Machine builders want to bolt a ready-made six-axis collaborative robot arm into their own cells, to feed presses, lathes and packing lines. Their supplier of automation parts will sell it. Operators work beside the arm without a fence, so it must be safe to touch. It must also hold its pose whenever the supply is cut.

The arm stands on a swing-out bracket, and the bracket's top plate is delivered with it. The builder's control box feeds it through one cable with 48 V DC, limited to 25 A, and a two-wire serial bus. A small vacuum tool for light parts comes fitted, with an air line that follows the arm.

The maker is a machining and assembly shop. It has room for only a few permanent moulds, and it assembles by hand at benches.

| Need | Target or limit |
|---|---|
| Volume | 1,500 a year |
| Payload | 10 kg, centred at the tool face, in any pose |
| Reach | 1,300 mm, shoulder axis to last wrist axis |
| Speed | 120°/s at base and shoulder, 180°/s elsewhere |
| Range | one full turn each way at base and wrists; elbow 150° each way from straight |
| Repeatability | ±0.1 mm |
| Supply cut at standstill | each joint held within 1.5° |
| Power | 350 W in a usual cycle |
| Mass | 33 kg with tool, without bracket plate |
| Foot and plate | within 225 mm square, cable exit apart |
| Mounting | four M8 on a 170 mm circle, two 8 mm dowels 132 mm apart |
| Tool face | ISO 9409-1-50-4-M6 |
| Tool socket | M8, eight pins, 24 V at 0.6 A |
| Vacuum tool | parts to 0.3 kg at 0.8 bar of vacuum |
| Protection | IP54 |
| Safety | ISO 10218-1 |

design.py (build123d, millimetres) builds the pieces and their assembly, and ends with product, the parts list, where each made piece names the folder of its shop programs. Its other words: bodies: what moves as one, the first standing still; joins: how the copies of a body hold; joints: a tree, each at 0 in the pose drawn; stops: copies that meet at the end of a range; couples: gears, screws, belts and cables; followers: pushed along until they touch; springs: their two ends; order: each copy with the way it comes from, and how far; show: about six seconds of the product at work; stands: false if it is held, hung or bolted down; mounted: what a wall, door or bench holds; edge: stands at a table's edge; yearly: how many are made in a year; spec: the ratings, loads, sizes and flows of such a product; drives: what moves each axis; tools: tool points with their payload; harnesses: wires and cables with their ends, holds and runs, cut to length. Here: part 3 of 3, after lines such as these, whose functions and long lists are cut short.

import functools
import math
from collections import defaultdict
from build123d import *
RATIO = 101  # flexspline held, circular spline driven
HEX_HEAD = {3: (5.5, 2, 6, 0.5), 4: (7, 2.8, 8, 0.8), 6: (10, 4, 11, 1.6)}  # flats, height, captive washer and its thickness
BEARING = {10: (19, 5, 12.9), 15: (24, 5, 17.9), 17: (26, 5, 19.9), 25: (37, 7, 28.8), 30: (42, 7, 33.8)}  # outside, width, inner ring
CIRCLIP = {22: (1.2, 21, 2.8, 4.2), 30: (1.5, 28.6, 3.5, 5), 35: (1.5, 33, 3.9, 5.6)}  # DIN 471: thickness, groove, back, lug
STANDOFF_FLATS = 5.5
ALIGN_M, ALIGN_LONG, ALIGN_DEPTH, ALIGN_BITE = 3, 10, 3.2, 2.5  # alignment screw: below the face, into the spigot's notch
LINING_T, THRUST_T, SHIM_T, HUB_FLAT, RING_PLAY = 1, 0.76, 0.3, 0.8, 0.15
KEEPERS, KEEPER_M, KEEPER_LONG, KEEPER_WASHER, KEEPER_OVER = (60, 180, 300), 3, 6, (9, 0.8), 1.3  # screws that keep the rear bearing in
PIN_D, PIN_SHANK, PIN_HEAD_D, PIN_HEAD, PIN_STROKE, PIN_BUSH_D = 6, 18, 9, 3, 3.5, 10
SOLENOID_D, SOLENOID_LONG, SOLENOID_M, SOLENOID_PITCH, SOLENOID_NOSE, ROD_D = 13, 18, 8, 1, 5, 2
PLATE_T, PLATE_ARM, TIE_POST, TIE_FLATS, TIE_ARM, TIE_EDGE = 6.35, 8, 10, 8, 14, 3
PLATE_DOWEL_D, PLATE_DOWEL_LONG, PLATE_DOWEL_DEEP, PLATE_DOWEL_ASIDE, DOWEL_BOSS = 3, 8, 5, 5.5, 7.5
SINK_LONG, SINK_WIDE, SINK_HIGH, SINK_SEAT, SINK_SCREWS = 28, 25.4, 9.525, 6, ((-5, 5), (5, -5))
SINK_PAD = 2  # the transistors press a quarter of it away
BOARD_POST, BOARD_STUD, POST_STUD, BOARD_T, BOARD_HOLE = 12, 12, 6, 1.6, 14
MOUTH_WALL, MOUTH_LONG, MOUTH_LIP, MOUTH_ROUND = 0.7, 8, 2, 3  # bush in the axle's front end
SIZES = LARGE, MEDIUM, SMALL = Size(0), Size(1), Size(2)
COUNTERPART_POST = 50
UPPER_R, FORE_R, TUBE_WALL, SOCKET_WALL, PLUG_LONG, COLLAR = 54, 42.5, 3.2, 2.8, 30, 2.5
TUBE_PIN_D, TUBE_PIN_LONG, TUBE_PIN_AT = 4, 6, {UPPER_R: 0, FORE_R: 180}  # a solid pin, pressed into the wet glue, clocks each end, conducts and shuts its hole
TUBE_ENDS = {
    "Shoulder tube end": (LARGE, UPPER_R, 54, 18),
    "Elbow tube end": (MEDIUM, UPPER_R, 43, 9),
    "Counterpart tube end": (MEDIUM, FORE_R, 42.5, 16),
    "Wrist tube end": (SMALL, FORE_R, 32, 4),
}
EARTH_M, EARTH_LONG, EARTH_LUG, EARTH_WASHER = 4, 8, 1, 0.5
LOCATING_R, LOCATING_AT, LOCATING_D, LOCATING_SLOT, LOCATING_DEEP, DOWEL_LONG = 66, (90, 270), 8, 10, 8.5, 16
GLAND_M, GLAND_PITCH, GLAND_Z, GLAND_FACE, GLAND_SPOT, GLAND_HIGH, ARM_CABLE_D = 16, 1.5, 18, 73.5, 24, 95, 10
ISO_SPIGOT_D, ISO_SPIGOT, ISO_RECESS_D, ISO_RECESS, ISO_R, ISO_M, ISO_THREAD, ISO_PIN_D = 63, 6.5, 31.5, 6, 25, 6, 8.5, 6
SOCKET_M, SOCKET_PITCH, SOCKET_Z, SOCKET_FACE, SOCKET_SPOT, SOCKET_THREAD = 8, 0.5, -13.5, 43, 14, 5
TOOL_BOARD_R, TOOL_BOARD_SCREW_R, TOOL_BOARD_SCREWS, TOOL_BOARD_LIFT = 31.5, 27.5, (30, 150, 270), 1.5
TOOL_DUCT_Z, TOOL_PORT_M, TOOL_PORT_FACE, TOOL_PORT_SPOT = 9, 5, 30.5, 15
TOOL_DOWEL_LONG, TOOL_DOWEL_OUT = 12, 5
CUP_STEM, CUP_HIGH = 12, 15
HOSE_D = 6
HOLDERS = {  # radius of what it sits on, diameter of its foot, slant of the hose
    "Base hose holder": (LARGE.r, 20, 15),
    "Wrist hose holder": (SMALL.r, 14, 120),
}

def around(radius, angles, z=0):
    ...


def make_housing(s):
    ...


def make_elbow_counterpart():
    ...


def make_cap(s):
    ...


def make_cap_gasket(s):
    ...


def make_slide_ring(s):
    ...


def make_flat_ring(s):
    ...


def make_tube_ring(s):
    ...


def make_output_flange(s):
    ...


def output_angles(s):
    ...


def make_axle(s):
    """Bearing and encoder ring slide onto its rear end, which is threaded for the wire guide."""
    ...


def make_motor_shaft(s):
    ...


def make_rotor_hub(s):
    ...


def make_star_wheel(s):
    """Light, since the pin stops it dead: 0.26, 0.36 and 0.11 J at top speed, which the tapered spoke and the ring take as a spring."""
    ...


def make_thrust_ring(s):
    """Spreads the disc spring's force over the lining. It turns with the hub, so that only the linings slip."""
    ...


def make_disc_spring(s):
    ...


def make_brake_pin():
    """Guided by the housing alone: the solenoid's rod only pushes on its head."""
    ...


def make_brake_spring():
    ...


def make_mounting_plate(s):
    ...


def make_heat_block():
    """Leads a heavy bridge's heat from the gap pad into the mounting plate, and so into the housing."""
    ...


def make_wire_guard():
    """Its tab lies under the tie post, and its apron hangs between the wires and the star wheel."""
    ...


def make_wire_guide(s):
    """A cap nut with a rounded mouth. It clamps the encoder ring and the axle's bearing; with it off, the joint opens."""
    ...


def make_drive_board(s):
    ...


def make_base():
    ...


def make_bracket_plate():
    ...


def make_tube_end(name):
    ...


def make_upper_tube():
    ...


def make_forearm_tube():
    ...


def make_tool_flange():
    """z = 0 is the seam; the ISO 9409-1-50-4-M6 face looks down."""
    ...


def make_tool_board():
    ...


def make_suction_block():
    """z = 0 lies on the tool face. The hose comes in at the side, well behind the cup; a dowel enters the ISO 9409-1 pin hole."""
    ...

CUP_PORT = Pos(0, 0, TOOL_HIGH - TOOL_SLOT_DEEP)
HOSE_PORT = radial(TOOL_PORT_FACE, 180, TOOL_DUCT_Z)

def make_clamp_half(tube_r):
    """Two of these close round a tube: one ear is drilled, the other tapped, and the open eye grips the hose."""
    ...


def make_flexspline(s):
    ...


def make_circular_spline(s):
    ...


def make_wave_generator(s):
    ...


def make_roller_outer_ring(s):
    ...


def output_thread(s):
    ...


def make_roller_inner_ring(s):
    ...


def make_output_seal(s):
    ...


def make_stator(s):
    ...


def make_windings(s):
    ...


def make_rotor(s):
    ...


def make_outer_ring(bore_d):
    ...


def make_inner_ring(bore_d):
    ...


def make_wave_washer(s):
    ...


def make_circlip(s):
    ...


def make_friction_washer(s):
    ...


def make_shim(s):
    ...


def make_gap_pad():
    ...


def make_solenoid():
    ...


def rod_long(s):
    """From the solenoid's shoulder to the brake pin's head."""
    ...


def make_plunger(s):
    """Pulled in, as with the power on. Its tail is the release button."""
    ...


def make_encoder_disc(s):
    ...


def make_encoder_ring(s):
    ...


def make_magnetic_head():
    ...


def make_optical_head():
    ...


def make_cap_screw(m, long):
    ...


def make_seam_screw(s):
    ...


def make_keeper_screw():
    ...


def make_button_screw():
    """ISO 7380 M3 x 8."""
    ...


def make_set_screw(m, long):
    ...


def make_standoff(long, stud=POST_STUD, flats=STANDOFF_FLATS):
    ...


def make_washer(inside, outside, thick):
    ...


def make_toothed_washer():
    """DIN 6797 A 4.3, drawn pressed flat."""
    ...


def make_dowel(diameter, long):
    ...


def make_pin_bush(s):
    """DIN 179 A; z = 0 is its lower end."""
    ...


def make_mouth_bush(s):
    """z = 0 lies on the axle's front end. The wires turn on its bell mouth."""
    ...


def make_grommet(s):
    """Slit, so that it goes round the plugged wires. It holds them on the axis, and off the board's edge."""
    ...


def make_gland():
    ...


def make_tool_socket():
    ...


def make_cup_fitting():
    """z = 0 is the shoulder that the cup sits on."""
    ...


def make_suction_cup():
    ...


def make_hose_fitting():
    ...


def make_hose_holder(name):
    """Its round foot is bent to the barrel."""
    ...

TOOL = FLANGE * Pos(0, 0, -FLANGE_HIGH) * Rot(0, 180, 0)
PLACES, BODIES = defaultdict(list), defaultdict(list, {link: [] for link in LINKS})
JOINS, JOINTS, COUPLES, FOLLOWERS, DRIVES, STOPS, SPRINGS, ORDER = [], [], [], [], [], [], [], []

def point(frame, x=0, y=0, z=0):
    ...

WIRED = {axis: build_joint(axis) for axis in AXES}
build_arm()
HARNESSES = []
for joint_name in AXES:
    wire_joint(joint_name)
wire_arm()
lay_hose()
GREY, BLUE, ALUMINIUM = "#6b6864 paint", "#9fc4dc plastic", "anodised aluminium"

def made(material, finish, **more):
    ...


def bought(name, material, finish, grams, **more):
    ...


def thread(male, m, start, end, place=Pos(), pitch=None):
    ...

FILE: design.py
def standoff(long, grams, stud=POST_STUD, flats=STANDOFF_FLATS):
    return bought(f"male-female hexagon standoff M3 x {long} + {stud}, {flats} across flats, steel", "steel", "nickel", grams,
                  threads=[thread(True, 3, 0, -stud), thread(False, 3, long, long - POST_STUD - 1)])


def bearing(name, bore_d):
    """Sealed on both sides: the rear one keeps the gear's grease from the motor."""
    if bore_d == 30:
        sold = "thin section bearing 30 x 42 x 7, radial, 2.9 kN"
        return {f"{name} {ring} ring": bought(sold, "bearing steel", "ground steel", grams) for ring, grams in (("outer", 14.8), ("inner", 10.2))}
    number = {10: 6800, 15: 6802, 17: 6803, 25: 6805}[bore_d]
    return {f"{name} {ring} ring": {"bought": f"BEARING {number}"} for ring in ("outer", "inner")}

def joint_pieces(s):
    k = SIZES.index(s)
    life, lasting, most = s.gear_torques
    stainless = ("A4-80", "stainless steel", "stainless steel")
    grade, metal, finish = (stainless, ("10.9, zinc flake coated", "steel", "zinc steel"), stainless)[k]  # of the seam screws: a slipping base brake twists the elbow's seam
    gear = (f"strain wave reducer, high-torque hat unit {s.gear} with crossed roller bearing and O-rings, {RATIO} to 1, "
            f"{lasting} N m lasting, {most} peak, {life} for rated life")
    motor = f"frameless servo motor {s.stator_d} x {s.stack}, bore {s.rotor_bore}, {s.motor_torque} N m, 48 V, {s.motor_amps} A, {s.speed * RATIO // 6} rpm"
    solenoid = f"tubular push solenoid 48 V 12 W at 25% duty, 192 ohm, 2.1 N at stroke {PIN_STROKE}, 4 N pulled in at 3 W, rod {rod_long(s):.0f}"
    pieces = {
        "housing": made("aluminium A356", GREY),
        "cap": made("ABS", BLUE),
        "cap gasket": made("foam", "black foam"),
        "slide ring": made("PTFE", "grey plastic", flexible=True),
        "flat ring": made("rubber NBR", "black rubber"),
        "tube ring": made("rubber NBR", "black rubber"),
        "output flange": made("aluminium 7075-T6", ALUMINIUM),
        "axle": made("aluminium 6061-T6", "aluminium"),
        "motor shaft": made("alloy steel 42CrMo4", "ground steel"),
        "rotor hub": made("steel C45", "blackened steel"),
        "star wheel": made("spring steel", "blackened steel"),
        "thrust ring": made("spring steel", "blackened steel"),
        "disc spring": made("spring steel", "blackened steel", flexible=True),
        "mounting plate": made("aluminium 6061-T6", "aluminium"),
        "wire guide": made("brass C360", "brass"),
        "drive board": made("FR4", "green"),
        "flexspline": bought(gear, "alloy steel", "bright steel", (190, 105, 50)[k]),
        "circular spline": bought(gear, "ductile iron", "grey steel", (450, 190, 65)[k]),
        "wave generator": bought(gear, "bearing steel", "bright steel", (400, 165, 50)[k]),
        "roller outer ring": bought(gear, "bearing steel", "grey steel", (900, 425, 205)[k]),
        "roller inner ring": bought(gear, "bearing steel", "bright steel", (995, 422, 198)[k], threads=[
            thread(False, s.gear_m, 0, output_thread(s), p) for p in around(s.output_screw_r, output_angles(s), s.race_z)]),
        "output seal": bought(gear, "rubber NBR", "black rubber", (5, 3, 2)[k]),
        "stator": bought(motor, "laminated silicon steel", "steel", (487, 240, 72)[k]),
        "windings": bought(motor, "copper, potted", "copper", (150, 95, 40)[k]),
        "rotor": bought(motor, "steel ring with neodymium magnets", "nickel", (262, 138, 49)[k]),
        **bearing("shaft bearing", s.journal),
        **bearing("axle bearing", s.axle_seat),
        "wave washer": bought(f"wave spring washer for bore {BEARING[s.journal][0]}, 30 N", "spring steel", "bright steel", (0.7, 0.6, 0.4)[k], flexible=True),
        "friction washer": bought(f"dry friction lining ring {s.star_seat} x {s.lining_d} x {LINING_T}, resin-bonded, friction 0.35 sliding to 15 m/s and 0.38 at rest",
                                  "moulded friction material", "dark grey", (1.6, 1.4, 0.7)[k]),
        "shim": bought(f"shim ring DIN 988 {s.star_seat} x {s.shim_d} x {SHIM_T}", "steel", "bright steel", (1.5, 1.6, 0.8)[k]),
        "circlip": bought(f"shaft circlip DIN 471 {s.star_seat} x {CIRCLIP[s.star_seat][0]}", "spring steel", "blackened steel", (4.1, 3.2, 1.5)[k], flexible=True),
        "solenoid": bought(solenoid, "steel", "zinc steel", 12, threads=[thread(True, SOLENOID_M, 0, -SOLENOID_NOSE, pitch=SOLENOID_PITCH)]),
        "plunger": bought(solenoid, "steel", "nickel", 3),
        "encoder disc": bought(f"reflective encoder disc {2 * s.head_r + 16}, {s.disc_lines} lines", "aluminium", "chrome", (5, 4.5, 3.5)[k]),
        "encoder ring": bought(f"absolute encoder pole ring {2 * s.head_r - 1}, bore {s.axle_seat}", "stainless steel", "black", (32, 23, 15)[k]),
        "grommet": bought(f"slit rubber grommet for a {BOARD_HOLE} hole in a {BOARD_T} panel, bore {s.grommet_bore}", "rubber EPDM", "black rubber", 0.7),
        "mouth bush": bought(f"ribbed push-in cable bush for a tube of {s.axle_bore} bore, bell mouth R{MOUTH_ROUND}", "nylon", "black plastic", (0.6, 0.5, 0.3)[k]),
        "cap standoff": standoff(s.post, s.post / 5),
        "gear screw": {"bought": f"ISO4762 M{s.gear_m}x{s.gear_screw}"},
        "output screw": {"bought": f"ISO4762 M{s.gear_m}x{s.output_screw}"},
        "seam screw": bought(f"hexagon screw with captive washer ISO 10644 M{s.seam_m} x {s.seam_screw}, {grade}", metal, finish, (6.3, 2.2, 1)[k],
                             threads=[thread(True, s.seam_m, 0, HEX_HEAD[s.seam_m][3] - s.seam_screw)]),
    }
    return {f"{s.name} {name}": piece for name, piece in pieces.items()}


CUP = "vacuum suction cup 20 mm, deep, nitrile, on a long M5 stem, 11 N"
PIECES = {
    **joint_pieces(LARGE), **joint_pieces(MEDIUM), **joint_pieces(SMALL),
    **{name: made("aluminium 6061-T6", ALUMINIUM) for name in ("Base", "Upper tube", "Forearm tube", *TUBE_ENDS, "Tool flange")},
    "Elbow counterpart": made("aluminium A356", GREY),
    "Bracket plate": made("mild steel S235", "#ece6d6 paint"),
    "Brake pin": made("alloy steel 42CrMo4", "ground steel"),
    "Brake spring": made("spring steel", "steel"),
    "Wire guard": made("PC", "black plastic"),
    "Heat block": made("aluminium 6061-T6", "aluminium"),
    "Heat block screw": {"bought": "ISO4762 M3x12"},
    "Gap pad": bought(f"soft insulating thermal pad {SINK_LONG} x {SINK_WIDE} x {SINK_PAD}, 5 W/m K, adhesive on one side", "silicone", "grey rubber", 4),
    "Tube pin": {"bought": f"ISO2338 {TUBE_PIN_D}x{TUBE_PIN_LONG}", "finish": "stainless steel"},
    "Plate dowel": {"bought": f"ISO2338 {PLATE_DOWEL_D}x{PLATE_DOWEL_LONG}"},
    "Brake bush": bought(f"hardened guide bush DIN 179 A {PIN_D} x {PIN_BUSH_D} x {LARGE.pin_bush}", "hardened steel", "ground steel", 6.3),
    "Toothed washer": bought("toothed lock washer DIN 6797 A 4.3", "stainless steel", "stainless steel", 0.1),
    "Tool board": made("FR4", "green"),
    "Suction block": made("aluminium 6061-T6", "black"),
    "Optical read head": bought("optical encoder read head for 12 lines a millimetre, A and B, 3.3 V, with leads", "plastic", "black plastic", 2),
    "Magnetic read head": bought("magnetic absolute encoder read head, 18 bit SSI, 3.3 V, with leads", "plastic", "black plastic", 2),
    "Bearing screw": bought(f"socket screw with captive large washer ISO 10644 M{KEEPER_M} x {KEEPER_LONG}", "steel", "zinc steel", 1.1,
                            threads=[thread(True, KEEPER_M, 0, KEEPER_WASHER[1] - KEEPER_LONG)]),
    "Earth screw": {"bought": f"ISO4762 M{EARTH_M}x{EARTH_LONG}", "finish": "stainless steel"},
    "Read head screw": {"bought": "ISO4762 M2x8"},
    "Board standoff": standoff(BOARD_POST, 2.7, BOARD_STUD),
    "Tie post": standoff(TIE_POST, 4.2, flats=TIE_FLATS),
    "Counterpart standoff": standoff(COUNTERPART_POST, 10),
    "Cap screw": {"bought": "ISO7380 M3x8", "finish": "stainless steel"},
    "Alignment screw": {"bought": f"ISO4026 M{ALIGN_M}x{ALIGN_LONG}"},
    "Foot screw": {"bought": "ISO4762 M8x30", "finish": "blackened steel"},
    "Dowel": {"bought": f"ISO2338 {LOCATING_D}x{DOWEL_LONG}"},
    "Foot washer": {"bought": "ISO7089 M8"},
    "Cable gland": bought("polyamide cable gland M16 x 1.5 with long anti-kink sleeve, cable 5 to 10 mm, IP68", "PA6", "grey plastic", 20,
                          threads=[thread(True, GLAND_M, 0, -6, pitch=GLAND_PITCH)]),
    "Tool socket": bought("M8 panel socket, 8 pins, 30 V 1.5 A, with leads", "brass", "nickel", 5,
                          threads=[thread(True, SOCKET_M, 0, -SOCKET_THREAD, pitch=SOCKET_PITCH)]),
    "Tool board spacer": bought("nylon spacer 2.7 x 5 x 1.5", "nylon", "white plastic", 0.03),
    "Tool board screw": {"bought": "ISO4762 M2.5x8"},
    "Tool screw": {"bought": "ISO4762 M6x16", "finish": "blackened steel"},
    "Tool dowel": {"bought": f"ISO2338 {ISO_PIN_D}x{TOOL_DOWEL_LONG}"},
    "Cup fitting": bought(CUP, "brass", "nickel", 6.4, threads=[thread(True, TOOL_PORT_M, -CUP_STEM, -CUP_STEM - 4.5)]),
    "Suction cup": bought(CUP, "rubber NBR", "black rubber", 1.6),
    "Hose fitting": bought("compact vacuum hose coupling M5 for 6 mm tube", "brass", "black", 11, threads=[thread(True, TOOL_PORT_M, 0, -4)]),
    **{name: bought(f"snap-in holder for {HOSE_D} mm hose, round foot {foot}, for bonding", "nylon", "black plastic", round(foot / 18, 1))
       for name, (_, foot, _) in HOLDERS.items()},
    "Upper clamp half": made("acetal (POM)", "black plastic"),
    "Forearm clamp half": made("acetal (POM)", "black plastic"),
    "Clamp screw": {"bought": "ISO4762 M4x16", "finish": "stainless steel"},
}
for piece_name, entry in PIECES.items():
    if "bought" not in entry:
        entry["folder"] = piece_name.lower().replace(" ", "_")


def copies(name, piece):
    return [place * piece for place in PLACES[name]]


if __name__ == "__main__":
    assembly = Compound(children=[
        *copies("Bracket plate", make_bracket_plate()),  # Bracket plate
        *copies("Dowel", make_dowel(LOCATING_D, DOWEL_LONG)),  # Dowel
        *copies("Base", make_base()),  # Base
        *copies("Upper tube", make_upper_tube()),  # Upper tube
        *copies("Forearm tube", make_forearm_tube()),  # Forearm tube
        *copies("Shoulder tube end", make_tube_end("Shoulder tube end")),  # Shoulder tube end
        *copies("Elbow tube end", make_tube_end("Elbow tube end")),  # Elbow tube end
        *copies("Counterpart tube end", make_tube_end("Counterpart tube end")),  # Counterpart tube end
        *copies("Wrist tube end", make_tube_end("Wrist tube end")),  # Wrist tube end
        *copies("Elbow counterpart", make_elbow_counterpart()),  # Elbow counterpart
        *copies("Tool flange", make_tool_flange()),  # Tool flange
        *copies("Large housing", make_housing(LARGE)),  # Large housing
        *copies("Large cap", make_cap(LARGE)),  # Large cap
        *copies("Large cap gasket", make_cap_gasket(LARGE)),  # Large cap gasket
        *copies("Large slide ring", make_slide_ring(LARGE)),  # Large slide ring
        *copies("Large flat ring", make_flat_ring(LARGE)),  # Large flat ring
        *copies("Large tube ring", make_tube_ring(LARGE)),  # Large tube ring
        *copies("Large output flange", make_output_flange(LARGE)),  # Large output flange
        *copies("Large axle", make_axle(LARGE)),  # Large axle
        *copies("Large motor shaft", make_motor_shaft(LARGE)),  # Large motor shaft
        *copies("Large rotor hub", make_rotor_hub(LARGE)),  # Large rotor hub
        *copies("Large star wheel", make_star_wheel(LARGE)),  # Large star wheel
        *copies("Large disc spring", make_disc_spring(LARGE)),  # Large disc spring
        *copies("Large cap standoff", make_standoff(LARGE.post)),  # Large cap standoff
        *copies("Large mounting plate", make_mounting_plate(LARGE)),  # Large mounting plate
        *copies("Large wire guide", make_wire_guide(LARGE)),  # Large wire guide
        *copies("Large drive board", make_drive_board(LARGE)),  # Large drive board
        *copies("Large grommet", make_grommet(LARGE)),  # Large grommet
        *copies("Large mouth bush", make_mouth_bush(LARGE)),  # Large mouth bush
        *copies("Large flexspline", make_flexspline(LARGE)),  # Large flexspline
        *copies("Large circular spline", make_circular_spline(LARGE)),  # Large circular spline
        *copies("Large wave generator", make_wave_generator(LARGE)),  # Large wave generator
        *copies("Large roller outer ring", make_roller_outer_ring(LARGE)),  # Large roller outer ring
        *copies("Large roller inner ring", make_roller_inner_ring(LARGE)),  # Large roller inner ring
        *copies("Large output seal", make_output_seal(LARGE)),  # Large output seal
        *copies("Large stator", make_stator(LARGE)),  # Large stator
        *copies("Large windings", make_windings(LARGE)),  # Large windings
        *copies("Large rotor", make_rotor(LARGE)),  # Large rotor
        *copies("Large wave washer", make_wave_washer(LARGE)),  # Large wave washer
        *copies("Large friction washer", make_friction_washer(LARGE)),  # Large friction washer
        *copies("Large thrust ring", make_thrust_ring(LARGE)),  # Large thrust ring
        *copies("Large shim", make_shim(LARGE)),  # Large shim
        *copies("Large circlip", make_circlip(LARGE)),  # Large circlip
        *copies("Large plunger", make_plunger(LARGE)),  # Large plunger
        *copies("Large encoder disc", make_encoder_disc(LARGE)),  # Large encoder disc
        *copies("Large encoder ring", make_encoder_ring(LARGE)),  # Large encoder ring
        *copies("Large seam screw", make_seam_screw(LARGE)),  # Large seam screw
        *copies("Large solenoid", make_solenoid()),  # Large solenoid
        *copies("Large shaft bearing outer ring", make_outer_ring(LARGE.journal)),  # Large shaft bearing outer ring
        *copies("Large shaft bearing inner ring", make_inner_ring(LARGE.journal)),  # Large shaft bearing inner ring
        *copies("Large axle bearing outer ring", make_outer_ring(LARGE.axle_seat)),  # Large axle bearing outer ring
        *copies("Large axle bearing inner ring", make_inner_ring(LARGE.axle_seat)),  # Large axle bearing inner ring
        *copies("Large gear screw", make_cap_screw(LARGE.gear_m, LARGE.gear_screw)),  # Large gear screw
        *copies("Large output screw", make_cap_screw(LARGE.gear_m, LARGE.output_screw)),  # Large output screw
        *copies("Medium housing", make_housing(MEDIUM)),  # Medium housing
        *copies("Medium cap", make_cap(MEDIUM)),  # Medium cap
        *copies("Medium cap gasket", make_cap_gasket(MEDIUM)),  # Medium cap gasket
        *copies("Medium slide ring", make_slide_ring(MEDIUM)),  # Medium slide ring
        *copies("Medium flat ring", make_flat_ring(MEDIUM)),  # Medium flat ring
        *copies("Medium tube ring", make_tube_ring(MEDIUM)),  # Medium tube ring
        *copies("Medium output flange", make_output_flange(MEDIUM)),  # Medium output flange
        *copies("Medium axle", make_axle(MEDIUM)),  # Medium axle
        *copies("Medium motor shaft", make_motor_shaft(MEDIUM)),  # Medium motor shaft
        *copies("Medium rotor hub", make_rotor_hub(MEDIUM)),  # Medium rotor hub
        *copies("Medium star wheel", make_star_wheel(MEDIUM)),  # Medium star wheel
        *copies("Medium disc spring", make_disc_spring(MEDIUM)),  # Medium disc spring
        *copies("Medium cap standoff", make_standoff(MEDIUM.post)),  # Medium cap standoff
        *copies("Medium mounting plate", make_mounting_plate(MEDIUM)),  # Medium mounting plate
        *copies("Medium wire guide", make_wire_guide(MEDIUM)),  # Medium wire guide
        *copies("Medium drive board", make_drive_board(MEDIUM)),  # Medium drive board
        *copies("Medium grommet", make_grommet(MEDIUM)),  # Medium grommet
        *copies("Medium mouth bush", make_mouth_bush(MEDIUM)),  # Medium mouth bush
        *copies("Medium flexspline", make_flexspline(MEDIUM)),  # Medium flexspline
        *copies("Medium circular spline", make_circular_spline(MEDIUM)),  # Medium circular spline
        *copies("Medium wave generator", make_wave_generator(MEDIUM)),  # Medium wave generator
        *copies("Medium roller outer ring", make_roller_outer_ring(MEDIUM)),  # Medium roller outer ring
        *copies("Medium roller inner ring", make_roller_inner_ring(MEDIUM)),  # Medium roller inner ring
        *copies("Medium output seal", make_output_seal(MEDIUM)),  # Medium output seal
        *copies("Medium stator", make_stator(MEDIUM)),  # Medium stator
        *copies("Medium windings", make_windings(MEDIUM)),  # Medium windings
        *copies("Medium rotor", make_rotor(MEDIUM)),  # Medium rotor
        *copies("Medium wave washer", make_wave_washer(MEDIUM)),  # Medium wave washer
        *copies("Medium friction washer", make_friction_washer(MEDIUM)),  # Medium friction washer
        *copies("Medium thrust ring", make_thrust_ring(MEDIUM)),  # Medium thrust ring
        *copies("Medium shim", make_shim(MEDIUM)),  # Medium shim
        *copies("Medium circlip", make_circlip(MEDIUM)),  # Medium circlip
        *copies("Medium plunger", make_plunger(MEDIUM)),  # Medium plunger
        *copies("Medium encoder disc", make_encoder_disc(MEDIUM)),  # Medium encoder disc
        *copies("Medium encoder ring", make_encoder_ring(MEDIUM)),  # Medium encoder ring
        *copies("Medium seam screw", make_seam_screw(MEDIUM)),  # Medium seam screw
        *copies("Medium solenoid", make_solenoid()),  # Medium solenoid
        *copies("Medium shaft bearing outer ring", make_outer_ring(MEDIUM.journal)),  # Medium shaft bearing outer ring
        *copies("Medium shaft bearing inner ring", make_inner_ring(MEDIUM.journal)),  # Medium shaft bearing inner ring
        *copies("Medium axle bearing outer ring", make_outer_ring(MEDIUM.axle_seat)),  # Medium axle bearing outer ring
        *copies("Medium axle bearing inner ring", make_inner_ring(MEDIUM.axle_seat)),  # Medium axle bearing inner ring
        *copies("Medium gear screw", make_cap_screw(MEDIUM.gear_m, MEDIUM.gear_screw)),  # Medium gear screw
        *copies("Medium output screw", make_cap_screw(MEDIUM.gear_m, MEDIUM.output_screw)),  # Medium output screw
        *copies("Small housing", make_housing(SMALL)),  # Small housing
        *copies("Small cap", make_cap(SMALL)),  # Small cap
        *copies("Small cap gasket", make_cap_gasket(SMALL)),  # Small cap gasket
        *copies("Small slide ring", make_slide_ring(SMALL)),  # Small slide ring
        *copies("Small flat ring", make_flat_ring(SMALL)),  # Small flat ring
        *copies("Small tube ring", make_tube_ring(SMALL)),  # Small tube ring
        *copies("Small output flange", make_output_flange(SMALL)),  # Small output flange
        *copies("Small axle", make_axle(SMALL)),  # Small axle
        *copies("Small motor shaft", make_motor_shaft(SMALL)),  # Small motor shaft
        *copies("Small rotor hub", make_rotor_hub(SMALL)),  # Small rotor hub
        *copies("Small star wheel", make_star_wheel(SMALL)),  # Small star wheel
        *copies("Small disc spring", make_disc_spring(SMALL)),  # Small disc spring
        *copies("Small cap standoff", make_standoff(SMALL.post)),  # Small cap standoff
        *copies("Small mounting plate", make_mounting_plate(SMALL)),  # Small mounting plate
        *copies("Small wire guide", make_wire_guide(SMALL)),  # Small wire guide
        *copies("Small drive board", make_drive_board(SMALL)),  # Small drive board
        *copies("Small grommet", make_grommet(SMALL)),  # Small grommet
        *copies("Small mouth bush", make_mouth_bush(SMALL)),  # Small mouth bush
        *copies("Small flexspline", make_flexspline(SMALL)),  # Small flexspline
        *copies("Small circular spline", make_circular_spline(SMALL)),  # Small circular spline
        *copies("Small wave generator", make_wave_generator(SMALL)),  # Small wave generator
        *copies("Small roller outer ring", make_roller_outer_ring(SMALL)),  # Small roller outer ring
        *copies("Small roller inner ring", make_roller_inner_ring(SMALL)),  # Small roller inner ring
        *copies("Small output seal", make_output_seal(SMALL)),  # Small output seal
        *copies("Small stator", make_stator(SMALL)),  # Small stator
        *copies("Small windings", make_windings(SMALL)),  # Small windings
        *copies("Small rotor", make_rotor(SMALL)),  # Small rotor
        *copies("Small wave washer", make_wave_washer(SMALL)),  # Small wave washer
        *copies("Small friction washer", make_friction_washer(SMALL)),  # Small friction washer
        *copies("Small thrust ring", make_thrust_ring(SMALL)),  # Small thrust ring
        *copies("Small shim", make_shim(SMALL)),  # Small shim
        *copies("Small circlip", make_circlip(SMALL)),  # Small circlip
        *copies("Small plunger", make_plunger(SMALL)),  # Small plunger
        *copies("Small encoder disc", make_encoder_disc(SMALL)),  # Small encoder disc
        *copies("Small encoder ring", make_encoder_ring(SMALL)),  # Small encoder ring
        *copies("Small seam screw", make_seam_screw(SMALL)),  # Small seam screw
        *copies("Small solenoid", make_solenoid()),  # Small solenoid
        *copies("Small shaft bearing outer ring", make_outer_ring(SMALL.journal)),  # Small shaft bearing outer ring
        *copies("Small shaft bearing inner ring", make_inner_ring(SMALL.journal)),  # Small shaft bearing inner ring
        *copies("Small axle bearing outer ring", make_outer_ring(SMALL.axle_seat)),  # Small axle bearing outer ring
        *copies("Small axle bearing inner ring", make_inner_ring(SMALL.axle_seat)),  # Small axle bearing inner ring
        *copies("Small gear screw", make_cap_screw(SMALL.gear_m, SMALL.gear_screw)),  # Small gear screw
        *copies("Small output screw", make_cap_screw(SMALL.gear_m, SMALL.output_screw)),  # Small output screw
        *copies("Brake pin", make_brake_pin()),  # Brake pin
        *copies("Brake bush", make_pin_bush(LARGE)),  # Brake bush
        *copies("Brake spring", make_brake_spring()),  # Brake spring
        *copies("Optical read head", make_optical_head()),  # Optical read head
        *copies("Magnetic read head", make_magnetic_head()),  # Magnetic read head
        *copies("Read head screw", make_cap_screw(2, 8)),  # Read head screw
        *copies("Board standoff", make_standoff(BOARD_POST, BOARD_STUD)),  # Board standoff
        *copies("Tie post", make_standoff(TIE_POST, flats=TIE_FLATS)),  # Tie post
        *copies("Wire guard", make_wire_guard()),  # Wire guard
        *copies("Heat block", make_heat_block()),  # Heat block
        *copies("Heat block screw", make_cap_screw(3, 12)),  # Heat block screw
        *copies("Gap pad", make_gap_pad()),  # Gap pad
        *copies("Tube pin", make_dowel(TUBE_PIN_D, TUBE_PIN_LONG)),  # Tube pin
        *copies("Plate dowel", make_dowel(PLATE_DOWEL_D, PLATE_DOWEL_LONG)),  # Plate dowel
        *copies("Toothed washer", make_toothed_washer()),  # Toothed washer
        *copies("Bearing screw", make_keeper_screw()),  # Bearing screw
        *copies("Earth screw", make_cap_screw(EARTH_M, EARTH_LONG)),  # Earth screw
        *copies("Counterpart standoff", make_standoff(COUNTERPART_POST)),  # Counterpart standoff
        *copies("Cap screw", make_button_screw()),  # Cap screw
        *copies("Alignment screw", make_set_screw(ALIGN_M, ALIGN_LONG)),  # Alignment screw
        *copies("Foot screw", make_cap_screw(8, 30)),  # Foot screw
        *copies("Foot washer", make_washer(8.4, 16, 1.6)),  # Foot washer
        *copies("Cable gland", make_gland()),  # Cable gland
        *copies("Tool socket", make_tool_socket()),  # Tool socket
        *copies("Tool board", make_tool_board()),  # Tool board
        *copies("Tool board spacer", make_washer(2.7, 5, TOOL_BOARD_LIFT)),  # Tool board spacer
        *copies("Tool board screw", make_cap_screw(2.5, 8)),  # Tool board screw
        *copies("Suction block", make_suction_block()),  # Suction block
        *copies("Tool screw", make_cap_screw(ISO_M, 16)),  # Tool screw
        *copies("Tool dowel", make_dowel(ISO_PIN_D, TOOL_DOWEL_LONG)),  # Tool dowel
        *copies("Cup fitting", make_cup_fitting()),  # Cup fitting
        *copies("Suction cup", make_suction_cup()),  # Suction cup
        *copies("Hose fitting", make_hose_fitting()),  # Hose fitting
        *copies("Base hose holder", make_hose_holder("Base hose holder")),  # Base hose holder
        *copies("Wrist hose holder", make_hose_holder("Wrist hose holder")),  # Wrist hose holder
        *copies("Upper clamp half", make_clamp_half(UPPER_R)),  # Upper clamp half
        *copies("Forearm clamp half", make_clamp_half(FORE_R)),  # Forearm clamp half
        *copies("Clamp screw", make_cap_screw(4, 16)),  # Clamp screw
    ])

product = {
    "name": "Six-axis collaborative robot arm, 10 kg, 1300 mm",
    "yearly": 1500,
    "pieces": PIECES,
    "bodies": dict(BODIES),
    "joins": JOINS,
    "joints": JOINTS,
    "stops": STOPS,
    "couples": COUPLES,
    "followers": FOLLOWERS,
    "springs": SPRINGS,
    "drives": DRIVES,
    "tools": [{"on": "Tool flange-1", "at": point(TOOL), "payload_kg": 10}],  # the arm's; the one cup that is fitted lifts light parts only
    "order": ORDER,
    "harnesses": HARNESSES,
    "show": [
        {"move": {"shoulder": -18, "elbow": -22, "wrist 1": 40}, "seconds": 1},
        {"move": {"base": -100, "wrist 2": -70, "wrist 3": -180}, "seconds": 1.3},
        {"move": {"shoulder": 22, "elbow": -52, "wrist 1": 30, "wrist 2": 0, "wrist 3": 180}, "seconds": 2},
        {"move": {"base": -40, "shoulder": -18, "elbow": -22, "wrist 1": 40, "wrist 3": 60}, "seconds": 1},
        {"move": {"base": 0, "shoulder": 0, "elbow": 0, "wrist 1": 0, "wrist 3": 0}, "seconds": 1}],
    "stands": False,
    "edge": [1, 0, 140],  # of the bracket
    "mounted": ["Bracket plate-1"],
    "spec": {"grams": 28900 + 5100 + 300,  # arm, bracket plate, suction tool with its clamps
             "volts": 48, "watts": 350,  # in a usual cycle; the supply chain carries 960
             "ip": 54, "mates": [["Base-1", "PCD 170"], ["Tool flange-1", "PCD 50"]],
             "flows": [{"of": "air", "bar": 0.8, "in": point(TOOL * CUP_PORT, z=CUP_STEM + 3), "out": point(TOOL * HOSE_PORT, z=1), "bore": 2}]},  # 0.8 bar of vacuum
}
